# Floor-standing microscope for neurosurgery

**Who it is for**
- Hospital neurosurgery departments that order theatre equipment from our catalogue.
- Surgeons work under it for hours and reposition it often. Staff roll it between theatres.
- We plan for 300 a year.

**What the surgeon needs**
- The head moves with one hand, with about 20 N. It stays where it is let go, also when mains power fails.
- The view must not tilt as the head is carried about. Fine tilt can also be trimmed from the hand controls.
- Side tilt of at least 40° each way; fore-and-aft tilt from -25° to +100°.
- Up to 6 kg of accessories on the head, in any mix.
- Zoom 6:1; working distance 200 to 500 mm.
- Eyepieces set from 55 to 75 mm apart and from -6 to +4 dioptres.
- A failed lamp must not end an operation.
- A touchscreen on the stand shows and records the picture.

**Reach and size**
- Head at least 1,250 mm from the middle of the base.
- Front lens, looking down, from 750 to 1,400 mm above the floor.
- Base and wheels within a 1,150 mm circle.
- Parked, it passes under a 2,000 mm door head.
- Mass at most 365 kg.
- A person leaning on the head with 500 N at full reach must not tip it.

**Theatre and supply**
- Sterile drapes cover arm and head and are drawn close to them.
- Outer surfaces are wiped with disinfectant.
- 230 V mains, also 115 V; at most 1,200 W.
- Electrical safety to IEC 60601-1.
- Mates with an IEC 60320 C13 mains cord, a DIN 42801 equipotential lead and an RJ45 network cable.

**Open**
- Processes and suppliers are for engineering to choose.

**Design reasoning**

## What 6 kg and 20 N ask for

Six kilograms of accessories weigh 59 N, three times the allowed hand force. The arm therefore needs balance that can be trimmed. I estimate 30 kg for wrist and head, so about 36 kg hangs at the tip. The head must also stay put without current, so every brake has to close when power goes.

## Weights or springs

A lever of 855 mm and a boom of about 1,000 mm give the reach. With the lever 28° forward and the boom at its highest slope there, the head's swivel axis stands 1,387 mm from the middle.

The simplest balance is a weight on the boom's tail and another below the lever. The first is 36 × 995 / 362 = 99 kg. With the boom, the lever then carries some 150 kg, which needs 150 × 855 / 380 = 338 kg below. That loses at once.

Springs would save the 96 kg of the two moving weights, but the centre of mass would travel out with the head. The castors can trail inward, so the tipping line may lie only 279 - 38 = 241 mm from the middle. At full reach the hanging load alone would tip with 36 × 9.81 × 1.146 = 405 N m. The stand's other 253 kg hold back 253 × 9.81 × 0.241 = 598 N m, which leaves (598 - 405) / 1.146 = 168 N for a person leaning on the head, not 500 N.

I choose a parallelogram of lever, boom, rear link and bottom link, with the weights low on the last two. It balances both swings and keeps the arm's centre of mass over the base in the direction of reach. The price is mass. The base is therefore cast in aluminium: in iron it would weigh 65 kg instead of 24. Even if two castors bear everything, 2.14 kN each and 243 mm out from the belly, they bend its lobes with only 2.14 × 243 = 520 N m, and 520 N m / 29,000 mm³ = 18 MPa, where A356 yields at about 80 MPa even as cast.

A 63 kg weight slides along the bottom link and a 33 kg weight along the rear link. For 6 kg of accessories they move 6 × 995 / 63 = 95 mm of 114, and 6 × 855 / 33 = 155 mm of 180. The steepest bottom link asks 63 × 9.81 × sin 35.5° = 359 N of a screw drive rated at 420 N. The Tr8 × 1.5 screws lock themselves.

## Keeping the view upright

Motors could level the head, but not with the power off. Two rods in the lever and one in the boom carry the console's upright direction to the tip. The lever's cranks stand square to it at mid-swing, so their 32 mm arm never falls below 32 cos 40° = 24.5 mm.

With the head tilted fully, the moment at the tip is about 54 N m. The boom's pivots lie on a line 3.2° below its slope, so the boom crank's smallest arm is 45 cos 38.7° = 35.1 mm and its rod carries 1.54 kN. The rod arches 143 mm off its line of force to stay inside the boom: 220 N m / 7,200 mm³ = 31 MPa in mild steel that yields at 235 MPa.

The rods run on needle bearings, with shims setting the end play. A 40 N m brake at the tip lets the parked head hang on the boom instead of on the rods' play, with 6 kg aboard up to about 30° of tilt.

## Arm sections and joints

The swivel axis lies 109 mm beside the boom's middle, so 36 kg twists the boom with 38 N m, and a head tilted sideways adds up to 54 N m. An open channel is much softer in twist. The boom's cover is screwed to both rims with twelve M6 screws, which makes a closed box 110 mm wide and 115 mm deep. A screwed plate closes the lever.

The arm's hand-moved joints run in pairs of sealed ball bearings. The console turns on two taper roller bearings, 50 × 90 mm. Its 140 N m brake holds 140 / 1.387 = 101 N of side push at full reach. The boom's brake holds 100 N m, against at most 63 × 9.81 × 0.114 = 70 N m if the large weight stands at the wrong end.

## Tilting the head

The side-tilt axis lies 348 mm above the fore-and-aft axis, clear of the surgeon's view. Balancing it would take 54 / (9.81 × sin 45°) = 7.8 kg m, or 52 kg at 150 mm above the axis, all at the boom's tip. A servo carries the load instead, and follows the hand by a torque sensor.

| Axis | Needed with 6 kg on the lower axis, estimated | Motor and reducer | Brake |
|---|---|---|---|
| Side tilt | 54 N m | 0.16 × 5 × 160 × 0.6 = 77; reducer limits to 67 N m | 75 N m |
| Fore and aft | 5 N m | 7.8 × 80 / 48 = 13; rated 12 N m | 15 N m at the head |

Side tilt turns on two ball bearings, fore-and-aft tilt on a crossed roller bearing. The final spur pinion is split and set against both flanks of the wheel.

## Optics and light

Three small linear drives move the focusing group and two zoom groups. The binocular tube folds on two geared hinges, and the second takes back the image roll of the first. A knob and yoke set the eyepiece spacing.

Two 300 W xenon lamps sit behind a side door with a changer. The glass-fibre guide is rated for a 40 mm bend radius. I lay it at 60 mm in the stand and 50 mm from the wrist on, loose beside the harness so that it can slide.

## Power, leads and safe release

An isolating transformer feeds the lamp supply, the computer's backup supply and a 24 V supply. Their ratings add to 400 + 250 + 480 = 1,130 W. Eight earth points bond the column, panels, shelves and lamp door.

Brakes and tilt servos get current only through relays held by the surgeon's buttons or joysticks. Letting go stops the arm without a controller's decision. Leads pass through the hollow joints and three hoses along the arm; a short one enters the head's trunnion. A small pump draws air out of the drape.

## Making 300 a year

- **Sand casting:** the base and eight other structural parts in A356 aluminium. It allows ribs and hollow sections with modest tooling; only fitting faces are milled.
- **Turning:** shafts, most of them in C45 steel with ground bearing journals.
- **Laser cutting and bending:** metal panels and shelves.
- **Moulding and forming:** ABS covers, injection-moulded, or vacuum-formed where they are large and plain.
- **Powder printing:** the grips, which have crossing passages.
- **Sawing and milling:** the steel weights, and the aluminium mounts of the optics and binocular tube.

Motors, reducers, brakes, bearings, castors, lamps and lenses are bought.

## Assembly and service

The base and spindle come first, then the console with its electronics, panels and screen, then lever, bottom link, boom and rear link. Wrist and head are built on the bench. The head is screwed on from inside before its optics go in.

Lamps change through the left door. The boom's cover lifts off to reach the rod, tip brake and leads.

## Check against the brief

**Met**
- Reach: 1,387 mm, against 1,250 mm. Front lens height: 649 to 1,601 mm with the lever upright, against 750 to 1,400 mm.
- Tilt: ±45° (asked: 40°) and -30° to +120° (asked: -25° to +100°), with trim from the grips.
- Zoom 6:1; eyepieces 55 to 75 mm apart, as asked, and -8 to +5 dioptres (asked: -6 to +4).
- Base and wheels: a 1,018 mm circle with the castors turned outward, within 1,150 mm.
- Parked height: about 1,950 mm with the lever 45° back and the boom level, under a 2,000 mm door head. The boom's top is at 1,100 + 855 cos 45° + 215 = 1,920 mm, and its hose stands about 30 mm higher.
- Screen with recording, both mains voltages, and the three connections.
- Volume: the processes suit 300 a year.

**Missed**
- Mass: about 379 kg against 365 kg, 4% over. The moving weights are 96 kg of it. The 14 kg too many must come out of the steel column with the plates welded to it, about 51 kg, which have to be worked out in aluminium at some cost in stiffness. At equal thickness that saves 66%, or 34 kg, but the 12 mm turntable would bend three times as far. To stay as stiff it needs about 17 mm, which moves all that stands on it; whether the 20 kg to spare cover thicker sections, a stronger tilt drive and a stronger tip brake must still be checked. Tipping would still take 365 × 9.81 × 0.241 / 1.146 = 753 N.
- Accessories in any mix: both weights can balance 6 kg, but the fore-and-aft drive holds it only while its centre lies within (12 - 5) / 59 = 0.12 m of the axis. Beyond (15 - 5) / 59 = 0.17 m the brake slips too and the head can swing down on the patient, so reducer and brake must be sized for 5 N m plus 59 N times the farthest centre that the head's mounts allow, which adds weight at the tip. Side tilt has (67 - 54) / 59 = 0.22 m in hand, less what that weight takes, and must be checked for the same mounts. The model that follows has neither the aluminium column and plates nor the larger tilt drive and brake yet; both hold up its release.

**To be tested**
- Tipping: with the centre of mass on axis, 379 × 9.81 × 0.241 / 1.146 gives 782 N against 500 N.
- The 20 N hand force, which depends on seal and harness drag.
- Holding on power loss: the brakes close, but the tip brake is a weak spot. With 6 kg aboard and more than about 30° of tilt, the moment passes 40 N m and the rods carry the rest, with their play. Before release it needs a brake for the full 54 N m plus what off-centre accessories add; the model still has the small one.
- Upright view under load, working distance, lamp changeover and drape suction.
- Power: conversion losses leave little below 1,200 W. At 90% efficiency the 24 V supply alone loses 480 / 0.9 - 480 = 53 of the 70 W left, and the transformer will lose more than the other 17 W. Full ratings would therefore pass the limit, and the stand has no mains outlet for accessories. The 24 V loads as drawn come to 15.6 A, or 24 × 15.6 / 0.9 = 416 W, which leaves 1,200 - 400 - 250 - 416 = 134 W for the other losses. These must be worked out from the suppliers' data and the 24 V supply limited to suit. The full load is still to be measured.
- Wiping with disinfectant, and IEC 60601-1.

design.py (build123d, millimetres) builds the pieces and their assembly, and ends with product, the parts list, where each made piece names the folder of its shop programs. Its other words: bodies: what moves as one, the first standing still; joins: how the copies of a body hold; joints: a tree, each at 0 in the pose drawn; stops: copies that meet at the end of a range; loops: pins that close a linkage; couples: gears, screws, belts and cables; followers: pushed along until they touch; cables: drawn only; order: each copy with the way it comes from, and how far; show: about six seconds of the product at work; yearly: how many are made in a year; spec: the ratings, loads, sizes and flows of such a product; drives: what moves each axis; tools: tool points with their payload. Part 1 of 7:

FILE: design.py
"""Floor-stand neurosurgical microscope: six braked axes, two driven counterweights, motorised fine tilt."""
import math
from contextlib import contextmanager
from functools import cache

from build123d import *


BASE_TURN, LEVER_LEAN, BOOM_RISE, WRIST_TURN, HEAD_TILT = 13, 17, 3.5, 205, 14
AXIS1, AXIS2, AXIS3, AXIS4, AXIS5, AXIS6 = (-170, 170), (-45, 35), (-39, 36), (-270, 270), (-45, 45), (-30 - HEAD_TILT, 120 - HEAD_TILT)
# Within their travel the weights balance the arm, its harness and 0 to 6 kg of accessories
WEIGHT1_TRAVEL, WEIGHT2_TRAVEL, MONITOR_SWING = (-50, 64), (-178, 2), (-45, 45)
# Afocal zoom of three groups, f 43, -10 and 43: from end to end of its travel the variator changes the scale from 2.45 to 0.41 (6 to 1), and the compensator keeps the focus
FOCUS_TRAVEL, ZOOM_TRAVEL, COMPENSATOR_TRAVEL = (-6, 12), (-6, 14.5), (0, 8.6)
# Each of the tube's two hinges swings 45 degrees either way from straight, so it folds through 180. Its yoke swings the eyepieces from 55 to 75 apart, and they set from -8 to +5 dioptres, 0.4 each
FOLD_SWING, YOKE_TRAVEL, DIOPTRE_TRAVEL = 45, (-4.1, 5.2), (-3.2, 2)

# Base
LOBE_REACH, LOBE_WIDTH, LOBE_CORNER, WAIST_RADIUS = 465, 164, 38, 330
BUMPER_Z, FLOOR_Z, COVER_Z, BASE_RIM_Z, BASE_TOP = 156, 160, 192, 230, 233
BELLY_D, BELLY_Z, BELLY_PCD, DAIS_D, DAIS_H = 380, 70, 354, 464, 3
BASE_WALL, BASE_RIB = 9, 14
CASTOR_REACH, WHEEL_D, CASTOR_TRAIL, CASTOR_STEM, CASTOR_SEAT = 395, 150, 38, 32, 26
PEDAL_X, PEDAL_Z, PEDAL_DOWN, PEDAL_TAIL, PEDAL_FEET = -228, 112, 12, 30, [(4, -42), (4, 42)]
WIRE_X, LOCK_WIRES, TRAVEL_WIRE, CABLE_STOP_SCREWS = 26, (4, 9, 14, 19), -14, [(26, -27), (26, 27)]
UPPER_CONE_Z, LOWER_CONE_Z, AXIS1_STOP, SPINDLE_PCD, SPINDLE_NECK = 232, 156, 58, 84, 62
STOP_RING_D, STOP_RING_T, STOP_RING_PLAY, STOP_EYE, BUFFER_EYE, BUFFER_GRIP, AXIS1_BUFFER_R, AXIS1_BUFFER_ANGLE = 72, 8.8, 0.2, 28, 37, 0.2, 52, 30

# Console
LEFT, RIGHT, MIDDLE, DECK_Z, DECK, TOP_Z, TOP = -280, 150, -65, 255, 12, 1305, 15
BOW_Y, BOW_Z, BOW_R, STRIP_WIDTH, STRIP, STRIP_LAP = 1645, 760, 2000, 85, 20, 20
RECESS_Y, BACK_Y, LEDGE_Z, PLINTH_Y, PLINTH_Z, PLINTH_WALL, SKIRT_Z, PANEL = -58, 75, 1137, 305, 322, 3.4, 315, 2
COLUMN, COLUMN_WALL, COLUMN_Y, COLUMN_TOP, CAP_PLATE, COLUMN_EARTH = 140, 8, -130, 1297, 8, (-20, 690)
SHELVES, SHELF, SHELF_FRONT, SHELF_FLANGE, LIP_Y, LIP_DEPTH = (800, 1020, 1142), 3, -228, 66, -235, 18
LEFT_FEET = [(x, y) for x in (-220, -100) for y in (-200, -85)]
RIGHT_FEET = [(108, -190), (108, -90)]
PLINTH_FEET = [(x, y) for x in (-210, 60) for y in (110, 240)]
BOARD_AT, SHELF_HOLES, SHELF_SCREWS = (-160, -142), [(-252, -150), (-160, -209)], [(-95, -18), (-212, -53.8)]
LAMPS_Y, LAMP_SCREW_X, LAMP_FACE, LAMP_AXIS, FAN_AT, FAN_SIZE, FAN_T, SHELF_EARTH = (-130, -84), -255, -128, 45, (-175, 1213), 120, 38, (40, -214)
LAMP_ROOF, DOOR_SWITCH, DOOR_SWITCH_Y, DOOR_SWITCH_SCREWS, PLUNGER_D, PLUNGER_OUT = 137, (36, 16, 14), -163, [(20, 0), (34, 0)], 5, 5  # the switch long, wide and high
DECK_SCREWS, STRIP_SCREWS, BACK_SCREWS = (-170, 60, 270), (-13, -4.5, 4.5, 14.5), [(x, z) for x in (-45, 45) for z in (400, 950)]
HEAD_BOLTS, HEAD_PCD = [(x, z) for x in (-48, 48) for z in (-76, 76)], 88
TOP_SCREWS, TOP_EDGE_SCREWS, SHROUD_SCREWS, SHROUD_LEAD = [(-25, -100), (45, -100), (45, -215)], (-220, 90), [(-34, 62), (34, 62)], (0, 70)
PORTS_Y, PORTS_Z, PORTS_W, PORTS_H, DOOR = -68, 735, 160, 363, (-185, 55, 1145, 1295)
PORT_SCREWS, DOOR_SCREWS, USB_AT = [(u, v) for u in (5, 155) for v in (5, 181, 358)], [(-178, 1220), (48, 1220)], (-165, 1050)
CORD_HOOK, SKIRT_PLUG, FOOT_SEAM = (-205, 335), (275, 298), [(-68, 370), (-203, 258)]
RAIL_D, RAIL_LEFT, RAIL_RIGHT, RAIL_SLOPE, RAIL_CORNER, RAIL_BOW, RAIL_LEG = 30, -568, 218, 17, 70, 6, 305
PLINTH_SCREWS = [(x, y) for x in (-245, 115) for y in (-20, 270)]
TRAY_LENGTH, TRAY_HEIGHT, TRAY_BOLTS, RAIL_BOLTS, HOOK_SCREWS = 185, 36, (-38, -160.3), (-70, -120), [(-12, -70), (-12, -120)]
MONITOR_W, MONITOR_H, MONITOR_D, MONITOR_Y, MONITOR_Z, SCREEN_W, SCREEN_H = 552, 360, 50, -262, 1345, 476, 298
NECK_D, NECK_Y, NECK_TOP, NECK_STOP, TILT_Z, VESA = 80, -185, 1343, 30, 1490, 100
MONITOR_SCREWS, BEZEL_BOSS, MONITOR_LEAD, TOP_LEAD = [(x, z) for x in (-262, 0, 262) for z in (-168, 168)], 10, (-75, -100), (MIDDLE - 75, NECK_Y + 15)

# Parallelogram
AXIS2_Z, LEVER_UP, LEVER_DOWN, SHORT_LINK = 1100, 855, 380, 362
CRANK, BOOM_CRANK, ROD_EYE, ROD_BORE, LEVER_ROD_T, BOOM_ROD_W, BOOM_ROD_R, BOOM_ROD_FLANGE = 32, 45, 24, 14, 12, 76, 1951, 14
ROD_PLAY, ROD_SHIM = 0.2, 0.8  # an eye's end play, and the shims that leave it whatever the plate's thickness
BOOM_SLOPE, SLOPE_STOP = (-35.5, 32), 45  # buffers end the boom's slope, whatever the lever's lean, 25 before the weight reaches the ledge and 60 over the plinth
BUFFER_PIN, BUFFER_D, BUFFER_L, LEVER_ROD_W = 10, 26, 9, 16  # the arm at 0.3 m/s squeezes a buffer by about 3, with under 2 kN
LEVER_W, HUB_R, KNEE_R, LEVER_FRONT, LEVER_RIM, LEVER_WALL, LEVER_SKIN, LEVER_LAP = 108, 80, 71, 160, 245, 8, 2.4, 2.25
TOP_SEAT, HUB_SEAT, KNEE_SEAT, AXIS2_STOP, AXIS3_STOP, STOP3_ANGLE, ANCHOR_ANGLE, ANCHOR_PCD = 209, 220, 200, 58, 52, 285, 12, 38
ANCHOR_PIN_OUT = 9
SOCKET_Z, HARNESS_SCREWS, SOCKET_SCREWS, LEVER_COVER_SCREWS = 500, [(x, z) for w, z in ((27, 390), (27, 700), (38, 770)) for x in (-w, w)], [(x, z) for x in (-27, 27) for z in (-30, 30)], (-230, 220, 520, 780)
LEVER_PLATE, LEVER_PLATE_SCREWS = (158, 782), [(x, 170 + 75 * k) for x in (-49, 49) for k in range(9)]
ARCH_X, ARCH_Z, ARCH_R, ARCH_DEPTH, ARCH_HALF, ARCH_SEAM = 348, -1785, 2000, 115, 22.7, 1962
BOOM_FRONT, BOOM_BACK, BOOM_PARTING, BOOM_WALL, LUG_R, TIP = 100, 210, 156, 6.5, 68, (995, -55)
SUCTION_AT, SUCTION_Y = 9, 160
HOSE_OUT, HOSE_IN, HOSE_D, CAP_D = 14.6, (-92, -19), 30, 90
BOOM_SCREWS, BOOM_FOOT, BOOM_FOOT_T = [(angle, y) for angle in (-18, -4, 0.5, 5, 9.5, 14) for y in (118, 192)], 24, 7
TIP_BRAKE_D, TIP_BRAKE_L, TIP_BRAKE_BOLTS = 80, 35, 62
CRANK_Y, CRANK_T, ROD_T, TIP_HUB, FLANGE_PCD, TIP_BOLTS = 118, 10, 10, 29, 66, [(x, z) for x in (-18, 18) for z in (-25, 25)]
REAR_W, REAR_WIDE, REAR_STEP, REAR_FRONT, REAR_SEAT, REAR_BACK = 72, 138, -690, 216, 254, 278
REAR_SCREWS = [(x, z) for z, w in ((-60, 27), (-480, 27), (-720, 58), (-1170, 58)) for x in (-w, w)]
WEIGHT2_Z, WEIGHT2_SIZE, CARRIAGE2_UP, SCREW2_X, MOTOR2_Z, RAIL_LENGTH = -1030, (150, 100, 300), 73, -38, -885, 300
LINK_BACK, LINK_PLATE, LINK_H, LINK_ENDS, LINK_FRONT, LINK_SCREWS = 156, 25, 164, (-410, 62), -30, (-380, -170, 35)
WEIGHT1_END, WEIGHT1_SIZE, CARRIAGE1_X, SCREW1_Z, MOTOR1_X, LUG1_X = -525, (405, 150, 148), -290, -50, -150, -276
BALLAST_X, BALLAST_BOLTS = -20, [(x, z) for x in (-6, 40) for z in (-60, 60)]
CARRIAGE_BOLTS, CARRIAGE_H, SCREW_H, LUG_H = [(x, y) for x in (-17.5, 17.5) for y in (-17.5, 17.5)], 40, 24, 36  # size 25 profile rail, standard carriage

# Wrist
SWIVEL_D, SWIVEL_Y, SWIVEL_H, SWIVEL_TOP, SWIVEL_PIVOT, SWIVEL_FLAT, BOARD_FLAT, BOARD_Z = 104, 46, 150, 212, 106, 44, 42, 82
DRAG_PIN, DRAG_STOP, COLLAR_D, COLLAR_H, SWIVEL_PCD = 30, 42, 98, 23, 72
WRIST_W, WRIST_TOP, WRIST_BACK, WRIST_FRONT, WRIST_NOSE, HOOD_END, HOSE_AT = 124, 85, -68, 42, 90, 160, (-12, 64)
DRIVE5_BOLTS, HOOD_SCREWS, HOOD_BOSS, BELT_SPAN, MOTOR_POSTS = [(y, z) for y in (-52, 52) for z in (42, 72)], [(y, z) for y in (-30, 30) for z in (4, 30)], 150, 56.3, 21
DROP, CARRIER_FRONT, CARRIER_BACK, NECK_FACE, CARRIER_W, CARRIER_SEAM, SHOULDER, ELBOW, FOOT = 348, -135, -190, -79, 76, 16, (-60, 0), (-178, -200), (-114, -262)
FOOT_BOLTS, LIMB = [(FOOT[0] + y, FOOT[1] + z) for y in (-16, 16) for z in (-9, 15)], math.dist(SHOULDER, ELBOW)
FOOT_WAY = (FOOT[0], FOOT[1] - 22)  # the hose leaves under the bolts, clear of the grip bridge
DRUM_R, TILT_INNER, TILT_OUTER, TILT_END, TILT_H, DRUM_FACE, TILT_FACE = 70, -73.5, -104, -195, 92, -140, -181.5
MODULE, WHEEL_TEETH, PINION_TEETH, BACKLASH, GEAR_Y, GEAR_T = 1.5, 80, 48, 0.06, -76, 10
PINION_X, PINION_SPLIT = -MODULE * (WHEEL_TEETH + PINION_TEETH) / 2, math.degrees(2 * BACKLASH / (MODULE * PINION_TEETH))
DRIVE6_POSTS, GUARD_SCREWS = [(x, z) for x in (-66, -132) for z in (-33, 33)], [(-186, -30), (-186, 30), (-140, 0), (0, 66), (0, -66)]
TILT_COVER_SCREWS = [(-180, -28), (-180, 28)]

# Head
HEAD_OUTLINE = [(58, 112), (-8, 112), (-120, -62), (-116, -115), (105, -115), (130, -84), (120, 0)]
HEAD_HALF, HEAD_SEAM, HEAD_WALL, SPOT, TUBE_AT, TUBE_ANGLE, REAR_PORT = 70, 38, 7, 2, (91, 52), 29, (-62, 28)
HEAD_SCREWS, HEAD_BOARD, BRIDGE_BOLTS, GRIP_LEADS = [(25, 96), (-106, -62), (113, -50)], (0, -72), [(10, -18), (10, 10), (42, 8)], (42, -14)
OBJECTIVE_BOLTS, OBJECTIVE_SEAT, OBJECTIVE_LIP = [(x, y) for x in (-27, 27) for y in (-27, 27)], 64, 8.5
LENS_RODS, LENS_MOTORS = {"focus": (79, 0), "zoom": (45, -25), "compensator": (45, 25), "guide": (12, 37)}, {"focus": (67, 0), "zoom": (45, -11), "compensator": (45, 11)}
LENS_BUSH, LENS_PLAY = 16, 0.045
BENCH_Z, BRIDGE_Z, LENS_Z, ZOOM_T, LENS_ROD_TOP, STEREO = -108, -26, {"focus": -95.5, "zoom": -50, "compensator": -73}, 8, -2, 22
LIGHT_X, CONDENSER_BACK, CONDENSER_H, CONDENSER_SCREWS, CAMERA_SCREWS = -19, -64, 16, [(-34, 0), (-25, 0)], [(-52, -18), (-52, 18)]
INLET_Y, INLET_RISE, INLET_D, INLET_L, FERRULE_L = -32, 20, 12, 22, 12  # the condenser's side inlet for the light guide
RING_H, RING_PCD, RING_PIN, RING_SCREW_Z, DOVETAIL_TIP = 14, 61, (22, 22), 9, 23.1
KNUCKLE_OUT, KNUCKLE_D, KNUCKLE_HALF, ARM, ARM_T, FOLD_HALF, EYE_ARM, HEAD_NOSE, HEAD_CROWN, ROOF_T, BARREL_D, BARREL_L = 30, 52, 29, 60, 20, 32, 32, 27, 35, 6, 44, 38
FOLD_STOP, PRISM_WAY, BARREL_T, BARREL_PIN, SLOT_ANGLE, YOKE_HALF, YOKE_H, YOKE_T = 21.5, 16, 18, (-10, 21.5), 30, 27.5, 13, 10
SEGMENT_MODULE, SEGMENT_SPAN, SEGMENT_T, FOLD_BUSH, ARM_SPIGOT, ARM_TIES, PORRO = 1, 57, 2, 8, 9, [(ARM / 2, -17), (ARM / 2, 17)], 14
POST_AT, POST_TOP, GRIP_ROD_Z, GRIP_AT, GRIP_LEAN, EYES = (-22, 112), 180, 168, (34, 192), 44, 64
BOARD_SIZE, BOARD_HOLES = (110, 64), [(x, y) for x in (-50, 50) for y in (-24, 24)]
PLUGS = {"supply": (-38, 26), "out 1": (-24, 27), "out 2": (-13, 27), "out 3": (-2, 27), "out 4": (9, 27), "motor 1": (22, 27), "motor 2": (38, 27),
         "bus": (-38.5, -27), "bus out": (-22.5, -27), "encoder 1": (-7.5, -27), "encoder 2": (7.5, -27), "encoder 3": (22.5, -27), "keys": (37.5, -27), "bus 3": (17, -18.5), "hold": (37.5, -18.5)}

# Light guide: its diameter, its maker's least bend radius, and the radii that it is laid with in the stand and from the wrist on
GUIDE_D, GUIDE_RATED, GUIDE_BEND, GUIDE_WRIST_BEND = 6, 40, 60, 50

# Standard sizes: thread pitch and clearance hole; head diameter of ISO 4762, ISO 7380 and ISO 10642, the last two as multiples of the thread's
PITCH = {2: 0.4, 3: 0.5, 4: 0.7, 5: 0.8, 6: 1, 8: 1.25, 10: 1.5, 16: 2}
CLEAR = {2: 2.4, 3: 3.4, 4: 4.5, 5: 5.5, 6: 6.6, 8: 9, 10: 11}
CAP_HEAD, BUTTON_HEAD, SUNK_HEAD = {2: 3.8, 3: 5.5, 4: 7, 5: 8.5, 6: 10, 8: 13, 10: 16}, 1.9, 2.24
CLINCH = {3: (4.2, 1.4, 6.3, 1.5), 4: (5.4, 1.4, 7.9, 2), 6: (8.7, 2.2, 11, 4.1)}  # clinch nuts: hole, shank, body, height
BEARINGS = {"6004": (20, 42, 12), "6005": (25, 47, 12), "6007": (35, 62, 14), "6008": (40, 68, 15), "6010": (50, 80, 16)}
LOCK_NUTS = {25: (38, 7), 40: (58, 9), 50: (70, 11)}  # DIN 981
BRAKES = {"large": (50, 120, 44, 5), "medium": (40, 100, 40, 5), "small": (40, 72, 22, 4)}  # bore, body, length, screw
REDUCERS = {25: (115, 9, 102, 90, 27.5, 33.5, 29, 76, 57, 4, 42, 35.5), 14: (74, 7, 64, 54, 26, 32.5, 14, 45, 34, 3, 27, 20.5)}  # hollow strain wave units
REDUCER_OUT, REDUCER_SCREWS = {25: 21, 14: 19}, {25: 12, 14: 4}  # from the flange's seat to the output's face; screws in the flange, and as many in the output
NEEDLES = {"HK1010": (10, 14, 10, 1.5, 18, 0.5), "HK1012": (10, 14, 12, 1.5, 18, 0.5), "HK2520": (25, 32, 20, 2.5, 26, 1)}  # bore, outside, width, needle, count, wall
KEYS = {25: (8, 7, 4, 3.3), 40: (12, 8, 5, 3.3), 50: (14, 9, 5.5, 3.8)}  # DIN 6885, by shaft: width, height, depth in the shaft and in the hub
ENCODER_T, DRILL_TIP, LEAD_IN, CLAMP_GAP = 8, 0.3, 0.5, 0.3  # a shaft ends CLAMP_GAP short of what its end screws clamp
COVE, ROOT_COVE = 1.3, 0.6  # inside corners of the moulded covers: half the wall between walls, a quarter round a screw's head
TIGHT, SLIDING, SNUG = 0.015, -0.005, 0.02  # journals m5 and h5, bearing seats N7
BIG_PULLEY, SMALL_PULLEY, BELT_SLACK = 50.93, 10.19, 1.5  # pitch diameters of 80 and 16 teeth, 2 mm pitch; the motor slides BELT_SLACK each way

X, Y, Z = Vector(1, 0, 0), Vector(0, 1, 0), Vector(0, 0, 1)
CUT, KEEP = Mode.SUBTRACT, Mode.INTERSECT
PLANES = {"x": Plane.YZ, "y": Plane.XZ, "z": Plane.XY}
AXES = {"x": X, "y": Y, "z": Z}


# ---------------------------------------------------------------- sketches and features
def polar(r, angle):
    return r * math.cos(math.radians(angle)), r * math.sin(math.radians(angle))


def circle_of(d, count, start=45):
    return [polar(d / 2, start + 360 * k / count) for k in range(count)]


def at(x, y, z, way=Z):
    """A place whose z points along way."""
    way = Vector(way).normalized()
    across = Y if abs(way.X) > 0.95 else X
    return Location(Plane((x, y, z), x_dir=across - way * across.dot(way), z_dir=way))


def on(axis, level, points, sign=1):
    """Places on a face square to the axis, looking out along it (or against it)."""
    spots = {"x": [(level, a, b) for a, b in points], "y": [(a, level, b) for a, b in points], "z": [(a, b, level) for a, b in points]}
    return [at(*spot, AXES[axis] * sign) for spot in spots[axis]]


def poly(*corners):
    """A polygon; a third number rounds that corner."""
    points = [c[:2] for c in corners]
    turn = sum(a[0] * b[1] - a[1] * b[0] for a, b in zip(points, points[1:] + points[:1]))
    with BuildSketch() as s:
        Polygon(*(points if turn > 0 else points[::-1]), align=None)
        for corner in corners:
            if len(corner) > 2 and corner[2]:
                fillet(s.vertices().sort_by_distance((*corner[:2], 0))[0], corner[2])
    return s.sketch


def rect(x0, x1, y0, y1, r=0):
    return poly((x0, y0, r), (x1, y0, r), (x1, y1, r), (x0, y1, r))


def disc(d, x=0, y=0):
    with BuildSketch() as s:
        with Locations((x, y)):
            Circle(d / 2)
    return s.sketch


def bar(a, b, width):
    """A slot between two centres."""
    with BuildSketch() as s:
        with Locations(((a[0] + b[0]) / 2, (a[1] + b[1]) / 2)):
            SlotCenterToCenter(math.dist(a, b), width, rotation=math.degrees(math.atan2(b[1] - a[1], b[0] - a[0])))
    return s.sketch


def lobe(a, b, width_a, width_b):
    """Two discs and their common tangents."""
    way = math.degrees(math.atan2(b[1] - a[1], b[0] - a[0]))
    lean = math.degrees(math.acos((width_a - width_b) / 2 / math.dist(a, b)))
    corners = [Vector(centre) + Vector(polar(width / 2, way + side * lean)) for centre, width, side in ((a, width_a, 1), (a, width_a, -1), (b, width_b, -1), (b, width_b, 1))]
    return disc(width_a, *a) + disc(width_b, *b) + poly(*[(v.X, v.Y) for v in corners])


def arc_slot(r, start, end, width, centre=(0, 0)):
    with BuildSketch() as s:
        with BuildLine():
            path = CenterArc(centre, r, start, end - start)
        SlotArc(path, width)
    return s.sketch


def hexagon(across):
    return poly(*circle_of(across / math.cos(math.radians(30)), 6, 0))


def blend(radius, *shapes):
    """Shapes joined, with their corners rounded."""
    with BuildSketch() as s:
        for shape in shapes:
            add(shape)
        corners = []
        for v in s.vertices():
            ways = [e.tangent_at(int((e @ 1 - v.center()).length < 1e-3)) for e in s.edges() if min((e @ k - v.center()).length for k in (0, 1)) < 1e-3]
            if len(ways) == 2 and abs(ways[0].dot(ways[1])) < 0.999:
                corners.append(v)
        if radius and corners:
            fillet(corners, radius)
    return s.sketch


def pad(sketch, start, end, axis="z", draft=0, mode=Mode.ADD):
    """Extrudes a sketch along an axis from start to end; with draft it narrows toward the end."""
    way = AXES[axis] * math.copysign(1, end - start)
    faces = [f.moved(Location(AXES[axis] * start) * PLANES[axis].location) for f in sketch.faces()]
    extrude([f if f.normal_at().dot(way) > 0 else -f for f in faces], abs(end - start), taper=draft, mode=mode)


def block(x0, x1, y0, y1, z0, z1, r=0, mode=Mode.ADD):
    pad(rect(x0, x1, y0, y1, r), z0, z1, mode=mode)


def turned(*profile, mode=Mode.ADD):
    """Revolves (diameter, z) corners about z; a third number chamfers that corner, a negative one rounds it."""
    corners = [Vector(c[0] / 2, c[1]) for c in profile]
    points = []
    for k, (corner, given) in enumerate(zip(corners, profile)):
        size = given[2] if len(given) > 2 else 0
        if size > 0:
            points += [tuple(corner + (other - corner).normalized() * size)[:2] for other in (corners[k - 1], corners[(k + 1) % len(corners)])]
        else:
            points.append((corner.X, corner.Y, -size))
    revolve(Plane.XZ * poly(*points), Axis.Z, mode=mode)


def ring(inner, outer, z0, z1, edge=0, mode=Mode.ADD):
    turned((inner, z0, edge * bool(inner)), (outer, z0, edge), (outer, z1, edge), (inner, z1, edge * bool(inner)), mode=mode)


def cut(tool, places):
    add([tool.moved(place) for place in places], mode=CUT)


def round_off(part, axis, end, radius):
    """Rounds the rim of the face at one end of an axis."""
    fillet(part.faces().sort_by(Axis((0, 0, 0), AXES[axis]))[end].outer_wire().edges(), radius)


def creases(part):
    """The edges at which two faces meet at more than 40 degrees."""
    normals = {}
    for face in part.faces():
        for edge in face.edges():
            normals.setdefault(edge, []).append(face.normal_at(edge @ 0.5))
    return [edge for edge, pair in normals.items() if pair[0].get_angle(pair[-1]) > 40]


@cache
def hole(d, depth, tip=False):
    with BuildPart() as p:
        turned((0, 0), (d, 0), (d, -depth), (0, -depth - DRILL_TIP * d * tip))
    return p.part


@cache
def tapped(m, depth):
    """A blind thread with its deeper core hole."""
    core, bottom = round(m - PITCH[m], 1), depth + 3 * PITCH[m]
    with BuildPart() as p:
        turned((0, 0), (m, 0), (m, -depth), (core, -depth), (core, -bottom), (0, -bottom - DRILL_TIP * core))
    return p.part


def core_pin(m, depth):
    """The moulded hole that is tapped afterwards."""
    return hole(round(m - PITCH[m], 1), depth + 3 * PITCH[m], True)


@cache
def sunk(m, depth):
    with BuildPart() as p:
        turned((0, 0), (SUNK_HEAD * m, 0), (CLEAR[m], (CLEAR[m] - SUNK_HEAD * m) / 2), (CLEAR[m], -depth), (0, -depth))
    return p.part


@cache
def counterbore(m, sink, depth):
    with BuildPart() as p:
        turned((0, 0), (CAP_HEAD[m] + 1, 0), (CAP_HEAD[m] + 1, -sink), (CLEAR[m], -sink), (CLEAR[m], -depth), (0, -depth))
    return p.part


@cache
def seat(d, depth):
    """A bore with a lead-in."""
    with BuildPart() as p:
        turned((0, 0), (d + 2 * LEAD_IN, 0), (d, -LEAD_IN), (d, -depth), (0, -depth))
    return p.part


def pin_hole(d, depth):
    """Reamed under size for a dowel."""
    return hole(d - SNUG, depth)


def stop_groove(r, pin, start, end):
    """The groove in which a stop pin runs, for the pin's first and last angle."""
    spare = math.degrees(0.2 / r)
    return arc_slot(r, start + spare, end - spare, pin + 0.4)


def cup(outline, start, end, axis, wall, edge, draft=1.5):
    """Outer form and room of a cover; outline(g) is its rim, drawn g inside."""
    forms, sign = [], 1 if end > start else -1
    for g in (0, wall):
        with BuildPart() as p:
            pad(outline(g), start, end - sign * g, axis, draft)
            round_off(p, axis, -1 if sign > 0 else 0, edge - g)
        forms.append(p.part)
    return forms


def shell(forms):
    add(forms[0])
    add(forms[1], mode=CUT)


def folded(path, thickness, radius):
    """The section of a bent sheet: path is the face that lies on the laser's bed, and the metal lies to its left."""
    points = [Vector(*p) for p in path]
    ways = [(b - a).normalized() for a, b in zip(points, points[1:])]
    left = [Vector(-w.Y, w.X) * thickness for w in ways]
    under, over = [tuple(points[0])[:2]], [tuple(points[0] + left[0])[:2]]
    for k in range(1, len(points) - 1):
        up = ways[k - 1].cross(ways[k]).Z > 0
        under.append((*tuple(points[k])[:2], radius + thickness * up))
        over.append((*tuple(points[k] + left[k - 1] + left[k])[:2], radius + thickness * (not up)))
    return poly(*under, tuple(points[-1])[:2], tuple(points[-1] + left[-1])[:2], *over[::-1])


def gear_outline(teeth, module=MODULE):
    """Involute teeth at 20 degrees, the first one on +x."""
    pitch, pressure = module * teeth / 2, math.radians(20)
    base, root, tip = pitch * math.cos(pressure), pitch - 1.25 * module, pitch + module

    def half(r):
        angle = math.acos(min(base / r, 1))
        return math.degrees((math.pi * module / 2 - BACKLASH) / (2 * pitch) + math.tan(pressure) - pressure - math.tan(angle) + angle)

    with BuildSketch() as s:
        with BuildLine():
            for k in range(teeth):
                a, step = 360 * k / teeth, 360 / teeth
                ThreePointArc(*[polar(r, a - half(r)) for r in (root, pitch, tip)])
                Line(polar(tip, a - half(tip)), polar(tip, a + half(tip)))
                ThreePointArc(*[polar(r, a + half(r)) for r in (tip, pitch, root)])
                Line(polar(root, a + half(root)), polar(root, a + step - half(root)))
        make_face()
    return s.sketch


def brake_pcd(size):
    return BRAKES[size][1] + 11


def brake_stack(size):
    """From the mounting face to the armature's outer face."""
    return ENCODER_T + BRAKES[size][2] + 5


def keyway(d, centre, length):
    width, _, depth, _ = KEYS[d]
    pad(bar((0, centre - (length - width) / 2), (0, centre + (length - width) / 2), width), d / 2 - depth, d / 2 + 1, "x", mode=CUT)


def hub_keyway(d, z0, z1, angle=0):
    width, _, _, depth = KEYS[d]
    pad(Rot(0, 0, angle) * rect(0, d / 2 + depth, -width / 2, width / 2), z0, z1, mode=CUT)


def threaded_end(d, clamp, fit=SLIDING):
    """The corners of a journal that ends in a relief and a lock nut's thread; the nut bears at z = clamp."""
    return [(d + fit, clamp - 4), (d - 2.4, clamp - 4), (d - 2.4, clamp - 1), (d, clamp - 1), (d, clamp + LOCK_NUTS[d][1] + 2, 1.2)]


def shaft_end(d, clamp):
    return clamp + LOCK_NUTS[d][1] + 2


def bearing_spacer(size, span, collar=0):
    """Carries the clamp from one inner ring to the other; its collar keeps it in the middle of the housing until the shaft is in."""
    bore, _, width = BEARINGS[size]
    length, outer = span - 2 * width, bore + 7
    waist = [(outer, 2), (collar, 2), (collar, length - 2), (outer, length - 2)] if collar else []
    with BuildPart() as p:
        turned((bore + 0.2, 0, 1.2), (outer, 0), *waist, (outer, length), (bore + 0.2, length, 1.2))
    return p.part


# ---------------------------------------------------------------- base
def base_outline(g):
    reach, half = LOBE_REACH - g, LOBE_WIDTH / 2 - g
    corners = []
    for k in range(4):
        for x, y, r in ((reach, -half, LOBE_CORNER - g), (reach, half, LOBE_CORNER - g), (half, half, WAIST_RADIUS + g)):
            c, s = polar(1, 45 + 90 * k)
            corners.append((x * c - y * s, x * s + y * c, r))
    return poly(*corners)


CASTORS = circle_of(2 * CASTOR_REACH, 4)
DRAINS = circle_of(424, 4, 0)


@cache
def base_casting():
    with BuildPart() as p:
        pad(base_outline(9), FLOOR_Z, BASE_RIM_Z - 4, draft=1.5)
        pad(base_outline(9 + BASE_WALL), BASE_RIM_Z, FLOOR_Z + BASE_WALL, draft=1.5, mode=CUT)
        for x, y in CASTORS:
            pad(disc(72, x, y), FLOOR_Z + 5, BASE_RIM_Z, draft=2)
        for a, b in ((0, 2), (1, 3)):
            pad(bar(CASTORS[a], CASTORS[b], BASE_RIB), FLOOR_Z + 5, BASE_RIM_Z - 8, draft=1.5)  # ribs
        pad(disc(150), FLOOR_Z + 5, BASE_RIM_Z + 2, draft=2)
        turned((BELLY_D - 50, FLOOR_Z), (BELLY_D, FLOOR_Z), (BELLY_D - 8, BELLY_Z, -4), (BELLY_D - 43, BELLY_Z, -3))
        pad(disc(152), FLOOR_Z, LOWER_CONE_Z - 2, draft=3)
        fillet([e for e in p.edges() if all(abs(v.Z - FLOOR_Z - BASE_WALL) < 0.01 for v in e.vertices())], 4)
        fillet([e for e in p.edges().filter_by(GeomType.CIRCLE) if abs(e.center().Z - FLOOR_Z) < 0.01 and e.arc_center.length < FLOOR_Z + 1 and e.radius > 100], 4)
    with BuildPart() as core:
        ring(0, 72, LOWER_CONE_Z - 40, BASE_RIM_Z + 40)
    return p.part, core.part


def make_base():
    with BuildPart() as p:
        shell(base_casting())
        ring(0, 160, BASE_RIM_Z, BASE_RIM_Z + 3, mode=CUT)
        ring(0, 160, LOWER_CONE_Z - 3, LOWER_CONE_Z, mode=CUT)
        cut(seat(90 - SNUG, BASE_RIM_Z - UPPER_CONE_Z + 21.75), [at(0, 0, BASE_RIM_Z)])  # taper roller bearings 30210
        cut(seat(90 - SNUG, 21.75), [at(0, 0, LOWER_CONE_Z, -Z)])
        pad(stop_groove(AXIS1_STOP, 10, AXIS1[0] - BASE_TURN, AXIS1[1] - BASE_TURN), BASE_RIM_Z - 8, BASE_RIM_Z, mode=CUT)
        cut(tapped(5, 10), on("z", LOWER_CONE_Z, circle_of(brake_pcd("large"), 4), -1))
        cut(seat(CASTOR_STEM, CASTOR_SEAT), on("z", FLOOR_Z, CASTORS, -1))
        cut(tapped(16, 26), on("z", FLOOR_Z + CASTOR_SEAT, CASTORS, -1))
        cut(tapped(5, 10), on("z", BELLY_Z, circle_of(BELLY_PCD, 4), -1))
        cut(hole(9, BASE_WALL), on("z", FLOOR_Z, DRAINS, -1))
        cut(hole(6, BASE_WALL), on("z", FLOOR_Z, [(PEDAL_X + x, y) for x, y in PEDAL_FEET], -1))
    return p.part


def bumper_forms():
    with BuildPart() as outer:
        pad(base_outline(0), COVER_Z, BUMPER_Z, draft=1)
        round_off(outer, "z", 0, 3)
    with BuildPart() as room:
        pad(base_outline(9), COVER_Z, FLOOR_Z)
        pad(base_outline(16), FLOOR_Z, BUMPER_Z)
    return outer.part, room.part


def make_bumper():
    with BuildPart() as p:
        shell(bumper_forms())
    return p.part


@cache
def base_cover_forms():
    forms = []
    for g, form in zip((0, 3), cup(lambda g: base_outline(2 + g), COVER_Z, BASE_TOP, "z", 3, 12, 4)):
        with BuildPart() as p:
            add(form)
            pad(disc(DAIS_D - 0.9 * g), BASE_TOP - g, BASE_TOP - g + DAIS_H, draft=65)
        forms.append(p.part)
    return forms


def make_base_cover():
    with BuildPart() as p:
        shell(base_cover_forms())
        cut(hole(150, 10), [at(0, 0, BASE_TOP + DAIS_H + 1)])
    return p.part


def make_belly_lid():
    with BuildPart() as p:
        pad(disc(BELLY_D - 12), BELLY_Z - 2, BELLY_Z)
        cut(hole(CLEAR[5], 2), on("z", BELLY_Z, circle_of(BELLY_PCD, 4)))
    return p.part


PEDAL_REST, PEDAL_STOP = (18, -13), tuple(Vector(24, 15).rotate(Axis.Z, PEDAL_DOWN))[:2]  # the pins under and over the tail


def pedal(side, wires):
    """Half of the oval tread, on an arm that swings about y."""
    outline = [(PEDAL_TAIL, 0.3), (-132, 0.3), (-126, 80, 110), (-92, 128, 12), (-58, 80, 110), (-52, 21.9, 8), (PEDAL_TAIL, 21.9)]
    with BuildPart() as p:
        pad(poly(*[(c[0], side * c[1], *c[2:]) for c in outline]), -10, 10)
        for x in (-116, -104, -92, -80, -68):
            block(x - 2.5, x + 2.5, -130, 130, 8, 10, mode=CUT)
        cut(hole(10.1, 22), [at(0, side * 22, 0, Y * side)])
        cut(hole(2, 20), on("z", 10, [(WIRE_X, y) for y in wires]))  # the wires' nipples bear on top
    return p.part


def make_lock_pedal():
    return pedal(1, LOCK_WIRES)


def make_travel_pedal():
    return pedal(-1, [TRAVEL_WIRE])


def make_pedal_bracket():
    top = FLOOR_Z - PEDAL_Z
    with BuildPart() as p:
        side = [(50, top), (50, top - 10), (32, top - 10, 4.5), (32, -20), (22, -20), (22, 30, 4.5)]
        pad(poly(*side, *[(-y, *rest) for y, *rest in side[::-1]]), -8, PEDAL_TAIL, "x")
        cut(hole(CLEAR[6], 10), on("z", top, PEDAL_FEET))
        cut(pin_hole(10, 64), on("y", 32, [(0, 0), PEDAL_STOP]))
        cut(pin_hole(6, 64), on("y", 32, [PEDAL_REST]))
        cut(tapped(4, 8), on("z", -20, CABLE_STOP_SCREWS, -1))
    return p.part


def make_cable_stop():
    """The sheaths of the castors' cables end under it."""
    with BuildPart() as p:
        block(WIRE_X - 6, WIRE_X + 6, -33, 33, -22, -20, 2)
        cut(hole(2, 2), on("z", -20, [(WIRE_X, y) for y in (*LOCK_WIRES, TRAVEL_WIRE)]))
        cut(hole(CLEAR[4], 2), on("z", -20, CABLE_STOP_SCREWS))
    return p.part


SPINDLE_CLAMP = UPPER_CONE_Z - LOWER_CONE_Z + brake_stack("large")
SPINDLE_KEY = (50, SPINDLE_CLAMP - 24, 36)  # shaft, middle, length
AXIS1_BUFFERS = [polar(AXIS1_BUFFER_R, side * AXIS1_BUFFER_ANGLE) for side in (-1, 1)]


def make_spindle():
    """Hangs under the turntable; z runs down from the upper bearing."""
    top, end = UPPER_CONE_Z - DECK_Z, shaft_end(50, SPINDLE_CLAMP)
    with BuildPart() as p:
        turned((25, top - 6), (60, top - 6, 1), (60, top), (140, top, 1), (140, top + 14, 1), (SPINDLE_NECK, top + 14), (SPINDLE_NECK, 0), (50 + TIGHT, 0), *threaded_end(50, SPINDLE_CLAMP, TIGHT), (25, end))
        keyway(*SPINDLE_KEY)
        cut(hole(10, 14), on("z", top, circle_of(SPINDLE_PCD, 6, 0), -1))
        cut(pin_hole(BUFFER_PIN, 14), on("z", top, AXIS1_BUFFERS, -1))
    return p.part


def make_stop_ring():
    """Carries the stop pin of axis 1. It sits on the spindle's neck, between flange and bearing, and two buffers on the flange take it along and cushion the stop both ways."""
    eyes = [((0, 0), STOP_RING_D), (AXIS1_BUFFERS[0], BUFFER_EYE), ((AXIS1_STOP, 0), STOP_EYE), (AXIS1_BUFFERS[1], BUFFER_EYE)]
    with BuildPart() as p:
        pad(poly(*[centre for centre, _ in eyes]) + [lobe(a, b, d_a, d_b) for (a, d_a), (b, d_b) in zip(eyes, eyes[1:] + eyes[:1])], 0, STOP_RING_T)
        cut(seat(SPINDLE_NECK + STOP_RING_PLAY, STOP_RING_T), [at(0, 0, STOP_RING_T)])
        cut(seat(BUFFER_D - BUFFER_GRIP, STOP_RING_T), on("z", STOP_RING_T, AXIS1_BUFFERS))
        cut(pin_hole(10, STOP_RING_T), [at(AXIS1_STOP, 0, STOP_RING_T)])
    return p.part


# ---------------------------------------------------------------- console
DECK_TOP, INNER_LEFT, INNER_RIGHT = DECK_Z + DECK, LEFT + 2 * PANEL, RIGHT - 2 * PANEL
COLUMN_BACK = COLUMN_Y + COLUMN / 2


def make_turntable():
    with BuildPart() as p:
        side = [(INNER_LEFT, PLINTH_Y, 3), (INNER_LEFT, -180, 3), (LEFT + STRIP + 2, -198, 3), (LEFT + STRIP + 2, -283, 3)]
        pad(poly(*side, *[(2 * MIDDLE - x, y, r) for x, y, r in side[::-1]]), DECK_Z, DECK_TOP)
        cut(hole(60.3, DECK), [at(0, 0, DECK_TOP)])
        for windows in (((-195, 45, 100, 250), (-220, 70, 125, 225)), ((-207, -113, -205, -76), (-230, -90, -185, -100)), ((82, 122, -178, -102),), ((-52, 52, -182, -78),)):
            pad(blend(6, *[rect(*window) for window in windows]), DECK_Z, DECK_TOP, mode=CUT)  # under backup supply, computer, lamp supply and column
        cut(hole(CLEAR[10], DECK), on("z", DECK_TOP, circle_of(SPINDLE_PCD, 6, 0)))
        cut(hole(CLEAR[4], DECK), on("z", DECK_TOP, LEFT_FEET + RIGHT_FEET + PLINTH_FEET))
        cut(hole(4, DECK), on("z", DECK_TOP, PLINTH_SCREWS))
        for x, sign in ((INNER_LEFT, -1), (INNER_RIGHT, 1)):
            cut(tapped(5, 10), on("x", x, [(y, DECK_Z + DECK / 2) for y in DECK_SCREWS], sign))
    return p.part


def make_column():
    half, inner = COLUMN / 2, COLUMN / 2 - COLUMN_WALL
    with BuildPart() as p:
        pad(rect(-half, half, -half, half, 12) - rect(-inner, inner, -inner, inner, 12 - COLUMN_WALL), DECK_TOP, COLUMN_TOP)
        cut(hole(25, COLUMN), [at(0, half, AXIS2_Z, Y)])
        cut(hole(8, COLUMN_WALL), on("y", half, [(x, AXIS2_Z + z) for x, z in HEAD_BOLTS]))
        cut(hole(5, COLUMN_WALL), on("y", half, BACK_SCREWS) + on("x", half, [COLUMN_EARTH]))
    return p.part


def make_column_cap():
    with BuildPart() as p:
        block(-112, 76, -232, COLUMN_BACK + 6, COLUMN_TOP, TOP_Z, 8)
        cut(hole(4, CAP_PLATE), on("z", TOP_Z, TOP_SCREWS))
        cut(hole(8, CAP_PLATE), [at(MIDDLE, NECK_Y, TOP_Z)])
        cut(pin_hole(6, CAP_PLATE), [at(MIDDLE, NECK_Y - NECK_STOP, TOP_Z)])
    return p.part

@cache
def bearing_head_casting():
    with BuildPart() as p:
        pad(rect(-66, 66, -92, 92, 14), COLUMN_BACK - 2, COLUMN_BACK + 18, "y", 1.5)
        pad(disc(124), COLUMN_BACK + 10, BACK_Y + 2, "y", 1.5)
        fillet([e for e in p.edges().filter_by(GeomType.CIRCLE) if abs(e.center().Y - COLUMN_BACK - 18) < 0.1 and e.radius > 50], 3)
    with BuildPart() as core:
        pad(disc(64), COLUMN_BACK - 40, BACK_Y + 40, "y")
    return p.part, core.part


def make_bearing_head():
    with BuildPart() as p:
        shell(bearing_head_casting())
        block(-70, 70, COLUMN_BACK - 3, COLUMN_BACK, -95, 95, mode=CUT)
        block(-70, 70, BACK_Y, BACK_Y + 3, -70, 70, mode=CUT)
        cut(seat(70, 12), [at(0, BACK_Y, 0, Y)])
        cut(tapped(8, 18), on("y", BACK_Y, circle_of(HEAD_PCD, 6, 0)))
        cut(hole(CLEAR[8], 18), on("y", COLUMN_BACK + 18, HEAD_BOLTS))
    return p.part


AXIS2_SHOULDER, ANCHOR_DOWELS, AXIS2_KEY = LEVER_FRONT - brake_stack("large"), circle_of(ANCHOR_PCD, 2, 90), (50, 24, 36)


def make_axis_2_shaft():
    face, end = BACK_Y - AXIS2_SHOULDER, HUB_SEAT - AXIS2_SHOULDER - CLAMP_GAP
    with BuildPart() as p:
        turned((25, face - 10), (69.97, face - 10, 1), (69.97, face), (108, face, 1), (108, face + 14, 1), (64, face + 14), (64, 0), (50 + SLIDING, 0), (50 + SLIDING, end, 1), (25, end))
        keyway(*AXIS2_KEY)
        cut(hole(CLEAR[8], 14), on("z", face + 14, circle_of(HEAD_PCD, 6, 0)))
        cut(tapped(5, 12), on("z", end, circle_of(ANCHOR_PCD, 4)))
        cut(hole(6, 11, True), on("z", end, ANCHOR_DOWELS))
    return p.part


def hub_shroud_forms():
    outer, room = cup(lambda g: disc(2 * HUB_R + 2 - 2 * g), LEVER_FRONT - 3, BACK_Y, "y", 2.5, 4, 1)
    with BuildPart() as p:
        add(room)
        pad(disc(112), BACK_Y, BACK_Y + 5, "y")
        add([hole(CLEAR[4], 5).moved(place) for place in on("y", BACK_Y + 5, SHROUD_SCREWS)])
        pad(disc(10, *SHROUD_LEAD), BACK_Y, BACK_Y + 5, "y")
    return outer, p.part


def make_hub_shroud():
    with BuildPart() as p:
        shell(hub_shroud_forms())
    return p.part


SHELF_PATH = [(INNER_LEFT, -SHELF_FLANGE), (INNER_LEFT, 0), (INNER_RIGHT, 0), (INNER_RIGHT, -SHELF_FLANGE)][::-1]
LIP_PATH, LIP_ENDS = [(SHELF_FRONT, 0), (LIP_Y, 0), (LIP_Y, -LIP_DEPTH)], (LEFT + STRIP + 2, RIGHT - STRIP - 2)


def make_shelf():
    """Its front lip carries the load past the notch for the column."""
    with BuildPart() as p:
        pad(folded(SHELF_PATH, SHELF, SHELF), SHELF_FRONT, COLUMN_BACK - 1, "y")
        pad(folded(LIP_PATH, SHELF, SHELF), *LIP_ENDS, "x")
        block(-COLUMN / 2 - 0.5, COLUMN / 2 + 0.5, COLUMN_Y - COLUMN / 2 - 0.5, 0, -SHELF, 0, 6, CUT)
        cut(hole(CLEAR[4], SHELF), on("z", 0, LEFT_FEET + RIGHT_FEET))
        cut(hole(3, SHELF), on("z", 0, [(BOARD_AT[0] + x, BOARD_AT[1] + y) for x, y in BOARD_HOLES]))
        cut(hole(22, SHELF), on("z", 0, SHELF_HOLES))
        cut(hole(CLINCH[4][0], SHELF), on("z", 0, [(LAMP_SCREW_X, y) for y in LAMPS_Y]))
        for x, sign in ((INNER_LEFT, -1), (INNER_RIGHT, 1)):
            cut(hole(CLINCH[6][0], SHELF), on("x", x, SHELF_SCREWS, sign))
    return p.part


def make_rail_beam():
    """Ties both trays together under the middle shelf."""
    with BuildPart() as p:
        pad(rect(-10, 10, -17.5, 17.5), INNER_LEFT + SHELF, INNER_RIGHT - SHELF, "x")
        cut(tapped(6, 15), [at(INNER_LEFT + SHELF, 0, 0, -X), at(INNER_RIGHT - SHELF, 0, 0, X)])
    return p.part


def bow(r):
    """All that lies within r of the centre of the console's bow, as (y, z)."""
    return disc(2 * r, BOW_Y, BOW_Z)


STRIP_HOLES = [(BOW_Y - a, BOW_Z + b) for a, b in (polar(BOW_R - STRIP_WIDTH + STRIP_LAP / 2, angle) for angle in STRIP_SCREWS)]
PANEL_SCREWS = [(y, z + drop) for z in SHELVES for y, drop in SHELF_SCREWS]


def port(u, v):
    """A place on the connector panel, from its rear top corner, as (y, z)."""
    return PORTS_Y - u, PORTS_Z - v


def side_panel():
    """Outline and screw holes of both console sides, on x = 0 to PANEL."""
    outline = poly((-400, DECK_Z), (PLINTH_Y, DECK_Z, 3), (PLINTH_Y, SKIRT_Z, 10), (RECESS_Y + 2, SKIRT_Z, 20), (RECESS_Y + 2, LEDGE_Z, 4), (BACK_Y, LEDGE_Z, 4), (BACK_Y, TOP_Z), (-400, TOP_Z))
    pad(outline & bow(BOW_R - STRIP_WIDTH + STRIP_LAP - 0.5), 0, PANEL, "x")
    cut(hole(CLEAR[6], PANEL), on("x", PANEL, PANEL_SCREWS))
    cut(hole(CLEAR[5], PANEL), on("x", PANEL, [(y, DECK_Z + DECK / 2) for y in DECK_SCREWS]))
    cut(hole(CLEAR[4], PANEL), on("x", PANEL, STRIP_HOLES))
    cut(hole(16, PANEL), on("x", PANEL, [SKIRT_PLUG]))


def make_left_side_panel():
    (y0, z0), (y1, z1) = port(PORTS_W - 10, PORTS_H - 10), port(10, 7)
    with BuildPart() as p:
        side_panel()
        pad(rect(y0, y1, z0, z1, 3), 0, PANEL, "x", mode=CUT)
        pad(rect(DOOR[0] + 14, DOOR[1] - 14, DOOR[2] + 6, DOOR[3] - 8, 5), 0, PANEL, "x", mode=CUT)
        cut(hole(CLINCH[3][0], PANEL), on("x", PANEL, [port(*s) for s in PORT_SCREWS]))
        cut(hole(CLINCH[4][0], PANEL), on("x", PANEL, DOOR_SCREWS))
        socket_cut_out("USB sockets", USB_AT)
        cut(hole(CLINCH[4][0], PANEL), on("x", PANEL, [CORD_HOOK]))
        pad(bar(*FOOT_SEAM, 0.5), 0, 0.3, "x", mode=CUT)  # the joint of the foot's facing, engraved
    return p.part


def make_right_side_panel():
    with BuildPart() as p:
        side_panel()
        pad(bar(*FOOT_SEAM, 0.5), PANEL - 0.3, PANEL, "x", mode=CUT)  # as on the left
    return p.part


FAN_HOLES = [(x, y) for x in (-52.5, 52.5) for y in (-52.5, 52.5)]
REAR_PATH = [(COLUMN_BACK + PANEL, PLINTH_Z + 4), (COLUMN_BACK + PANEL, LEDGE_Z), (BACK_Y, LEDGE_Z), (BACK_Y, TOP_Z + 10)]


def make_rear_panel():
    with BuildPart() as p:
        pad(folded(REAR_PATH, PANEL, PANEL), INNER_LEFT + 0.5, INNER_RIGHT - 0.5, "x")
        pad(rect(-68, 68, AXIS2_Z - 94, LEDGE_Z + 12, 3), COLUMN_BACK - 1, BACK_Y - 10, "y", mode=CUT)
        pad(rect(-68, 68, LEDGE_Z - 5, LEDGE_Z + 12) + disc(126, 0, AXIS2_Z) + bar((0, AXIS2_Z), (0, AXIS2_Z + SHROUD_LEAD[1]), 12), BACK_Y - 10, BACK_Y + 1, "y", mode=CUT)
        block(-1, 1, BACK_Y - PANEL, BACK_Y, AXIS2_Z, TOP_Z + 10, mode=CUT)  # slit behind the lever, so that both halves bend freely
        cut(hole(CLEAR[5], PANEL), on("y", COLUMN_BACK + PANEL, BACK_SCREWS))
        cut(hole(CLINCH[4][0], PANEL), on("y", BACK_Y, [(x, AXIS2_Z + z) for x, z in SHROUD_SCREWS]))
        cut(hole(CLEAR[4], PANEL), on("y", BACK_Y, [(x, TOP_Z + 5) for x in TOP_EDGE_SCREWS]))
        cut(hole(CLEAR[4], PANEL), on("y", BACK_Y, [(FAN_AT[0] + x, FAN_AT[1] + z) for x, z in FAN_HOLES]))
        for z in range(-48, 49, 8):
            half = round(math.sqrt(55 ** 2 - z ** 2))
            pad(Pos(*FAN_AT) * bar((-half, z), (half, z), 5.5), BACK_Y - PANEL, BACK_Y, "y", mode=CUT)  # lamp exhaust
        for z in range(420, 610, 12):
            pad(bar((-235, z), (-95, z), 5), COLUMN_BACK, COLUMN_BACK + PANEL, "y", mode=CUT)  # air inlets
    return p.part


FRONT_R, FRONT_T, FRONT_ENDS, STRIP_EDGE, STRIP_GROOVE, RATING_FIELD = BOW_R - 7, 3, (-14.3, 15.8), 4, 5, (-336, -280, 640, 725)
FRONT_RAIL, FRONT_RAIL_WALL, FRONT_RAIL_ANGLES, STRIP_POCKET = 15, 1.5, [-13.5 + 5.7 * k for k in range(6)], 10


def edge_strip(side):
    """The outer face lies on x = 0; side is the way that it looks."""
    with BuildPart() as p:
        pad((bow(BOW_R) - bow(BOW_R - STRIP_WIDTH)) & rect(-400, 0, DECK_Z, TOP_Z), 0, -side * STRIP, "x")
        fillet([e for e in p.edges().filter_by(GeomType.CIRCLE) if abs(e.radius - BOW_R) < 1 and abs(e.center().X) < 1], STRIP_EDGE)
        pad(bow(BOW_R - STRIP_WIDTH + STRIP_LAP), 0, -side * 2 * PANEL, "x", mode=CUT)
        pad(arc_slot(FRONT_R + FRONT_T / 2, 160, 180 - FRONT_ENDS[0], FRONT_T + 0.4, (BOW_Y, BOW_Z)), -side * STRIP, side * (STRIP_GROOVE - STRIP), "x", mode=CUT)
        if side < 0:
            pad(rect(*RATING_FIELD, 4), 0, 1, "x", mode=CUT)
        for angle in FRONT_RAIL_ANGLES:
            pocket = rect(-FRONT_R - 0.2, FRONT_RAIL + 0.3 - FRONT_R, -FRONT_RAIL / 2 - 3, FRONT_RAIL / 2 + 3, 3)
            pad(Pos(BOW_Y, BOW_Z) * Rot(0, 0, -angle) * pocket, -side * STRIP, side * (STRIP_POCKET - STRIP), "x", mode=CUT)
        cut(tapped(4, 9), on("x", -side * 2 * PANEL, STRIP_HOLES, side))
    return p.part


def make_left_edge_strip():
    return edge_strip(-1)


def make_right_edge_strip():
    return edge_strip(1)


FRONT_LEFT, FRONT_RIGHT = LEFT + STRIP - STRIP_GROOVE + 0.2, RIGHT - STRIP + STRIP_GROOVE - 0.2


def make_front_panel():
    sector = poly((BOW_Y, BOW_Z), *[(BOW_Y - a, BOW_Z + b) for a, b in (polar(1.2 * BOW_R, angle) for angle in FRONT_ENDS)])
    with BuildPart() as p:
        pad((bow(FRONT_R + FRONT_T) - bow(FRONT_R)) & sector, FRONT_LEFT, FRONT_RIGHT, "x")
    return p.part


FRONT_RAIL_L = RIGHT - LEFT - 2 * (STRIP - STRIP_POCKET + 0.2)


def make_front_rail():
    """Bonded across the back of the front panel, with its ends in the edge strips: a push of 250 N bends it by 2."""
    half, inner = FRONT_RAIL / 2, FRONT_RAIL / 2 - FRONT_RAIL_WALL
    with BuildPart() as p:
        pad(rect(-half, half, -half, half) - rect(-inner, inner, -inner, inner), -FRONT_RAIL_L / 2, FRONT_RAIL_L / 2, "x")
    return p.part


def make_top_tray():
    with BuildPart() as p:
        block(LEFT, RIGHT, -279, BACK_Y - PANEL, TOP_Z, TOP_Z + TOP, 4)
        block(LEFT + 18, RIGHT - 18, -245, BACK_Y - 20, TOP_Z + 6, TOP_Z + TOP, 14, CUT)
        cut(hole(NECK_D + 1, TOP), [at(MIDDLE, NECK_Y, TOP_Z + TOP)])
        cut(hole(16, 6), on("z", TOP_Z + 6, [TOP_LEAD]))
        cut(sunk(4, 6), on("z", TOP_Z + 6, TOP_SCREWS))
        cut(tapped(4, 10), on("y", BACK_Y - PANEL, [(x, TOP_Z + 5) for x in TOP_EDGE_SCREWS]))
    return p.part


@cache
def plinth_cover_forms():
    def outline(g):
        side = 0.9 * g  # the draw thins the sides more than the top
        return rect(INNER_LEFT + 0.5 + side, INNER_RIGHT - 0.5 - side, -110 + side, PLINTH_Y - side, 16 - side)
    return cup(outline, DECK_TOP + 0.5, PLINTH_Z + PLINTH_WALL, "z", PLINTH_WALL, 10, 3)


def make_plinth_cover():
    with BuildPart() as p:
        shell(plinth_cover_forms())
        block(LEFT, RIGHT, -120, COLUMN_BACK + 1, DECK_Z, PLINTH_Z + 4, mode=CUT)
        cut(hole(CLEAR[4], PLINTH_WALL), on("z", PLINTH_Z, PLINTH_SCREWS, -1))
    return p.part


# Panel sockets: cut-out across and high, how far they stand out, how deep they go in, and which way their screws lie
SOCKETS = {"Mains inlet": (28, 20, 3, 24, "across"), "Main switch": (30, 20, 9, 24, "across"), "Voltage indicator": (26, 11, 3, 14, "across"),
           "Foot control socket": (12, 74, 7, 16, "high"), "Network socket": (15, 16, 5, 22, "high"), "Navigation socket": (34, 52, 34, 16, "high"), "USB sockets": (32, 9, 3, 18, "across")}
SOCKET_AT = {"Foot control socket": (46, 62), "Network socket": (72, 62), "Navigation socket": (112, 58), "Voltage indicator": (42, 303), "Main switch": (112, 303), "Mains inlet": (112, 335)}
ROUND_AT = [(22, 22), (22, 48), (22, 92), (76, 112), *[(62, 140 + 25 * k) for k in range(4)]]
BREAKER_AT, EARTH_AT, FLAP_AT, FLAP_SIZE, FLAP_T = [(22, 136 + 18 * k) for k in range(5)], (92, 262), (38, 256), (44, 50), 1
LIGHT_SWITCH, SWITCH_RIM, FLAP_MAGNETS = (34, 30, 28), 1.5, [(0, -20.5), (0, 20.5)]  # the switch across, high and deep
BLANK_FIELD = [(84, 126), (110, 126), (110, 228), (84, 228)]
MAINS_PLATE, CONTROL_PLATE, MAINS_PLATE_SCREWS = (10, 150, 284, 353), (10, 58, 10, 114), [(u, v) for u in (14.5, 145.5) for v in (288.5, 348.5)]
ON_PLATES = {"Voltage indicator": MAINS_PLATE, "Main switch": MAINS_PLATE, "Mains inlet": MAINS_PLATE, "Foot control socket": CONTROL_PLATE}


def socket_screws(name, y=0, z=0):
    across, high, _, _, way = SOCKETS[name]
    return [(y + s * (across / 2 + 6), z) if way == "across" else (y, z + s * (high / 2 + 6)) for s in (-1, 1)]


def socket_cut_out(name, centre, screw_d=CLINCH[3][0]):
    (y, z), (across, high) = centre, SOCKETS[name][:2]
    pad(rect(y - across / 2 - 0.2, y + across / 2 + 0.2, z - high / 2 - 0.2, z + high / 2 + 0.2, 1), 0, PANEL, "x", mode=CUT)
    cut(hole(screw_d, PANEL), on("x", PANEL, socket_screws(name, y, z)))


def switch_outline(size, g=0):
    return rect(-size[0] / 2 - g, size[0] / 2 + g, -size[1] / 2 - g, size[1] / 2 + g, 3)


def make_connector_panel():
    (y0, z0), (y1, z1), (y, z) = port(PORTS_W, PORTS_H), port(0, 0), port(*FLAP_AT)
    with BuildPart() as p:
        pad(rect(y0, y1, z0, z1, 4), 0, PANEL, "x")
        for name, spot in SOCKET_AT.items():
            socket_cut_out(name, port(*spot))  # IEC 60320 C14, RJ45
        for d, spots in ((12.2, ROUND_AT), (8.2, BREAKER_AT), (5, [EARTH_AT]), (CLEAR[3], PORT_SCREWS)):
            cut(hole(d, PANEL), on("x", PANEL, [port(*s) for s in spots]))
        cut(hole(CLINCH[3][0], PANEL), on("x", PANEL, [port(*s) for s in MAINS_PLATE_SCREWS]))
        pad(Pos(y, z) * switch_outline(LIGHT_SWITCH, 0.2), 0, PANEL, "x", mode=CUT)
        for a, b in zip(BLANK_FIELD, BLANK_FIELD[1:] + BLANK_FIELD[:1]):
            pad(bar(port(*a), port(*b), 0.5), 0, 0.3, "x", mode=CUT)  # the seam of the blank for further video sockets, engraved
    return p.part


def socket_plate(field, d, spots):
    """Lies between the connector panel and a group of sockets."""
    (y0, z0), (y1, z1) = port(field[1], field[3]), port(field[0], field[2])
    with BuildPart() as p:
        pad(rect(y0, y1, z0, z1, 3), 0, PANEL, "x")
        for name in ON_PLATES:
            if ON_PLATES[name] == field:
                socket_cut_out(name, port(*SOCKET_AT[name]), CLEAR[3])
        cut(hole(d, PANEL), on("x", PANEL, [port(*s) for s in spots]))
    return p.part


def make_mains_plate():
    return socket_plate(MAINS_PLATE, CLEAR[3], MAINS_PLATE_SCREWS)


def make_control_plate():
    return socket_plate(CONTROL_PLATE, 12.2, ROUND_AT[:3])


def make_usb_plate():
    with BuildPart() as p:
        pad(Pos(*USB_AT) * rect(-55, 80, -18, 22, 3), 0, PANEL, "x")
        socket_cut_out("USB sockets", USB_AT, CLEAR[3])
    return p.part
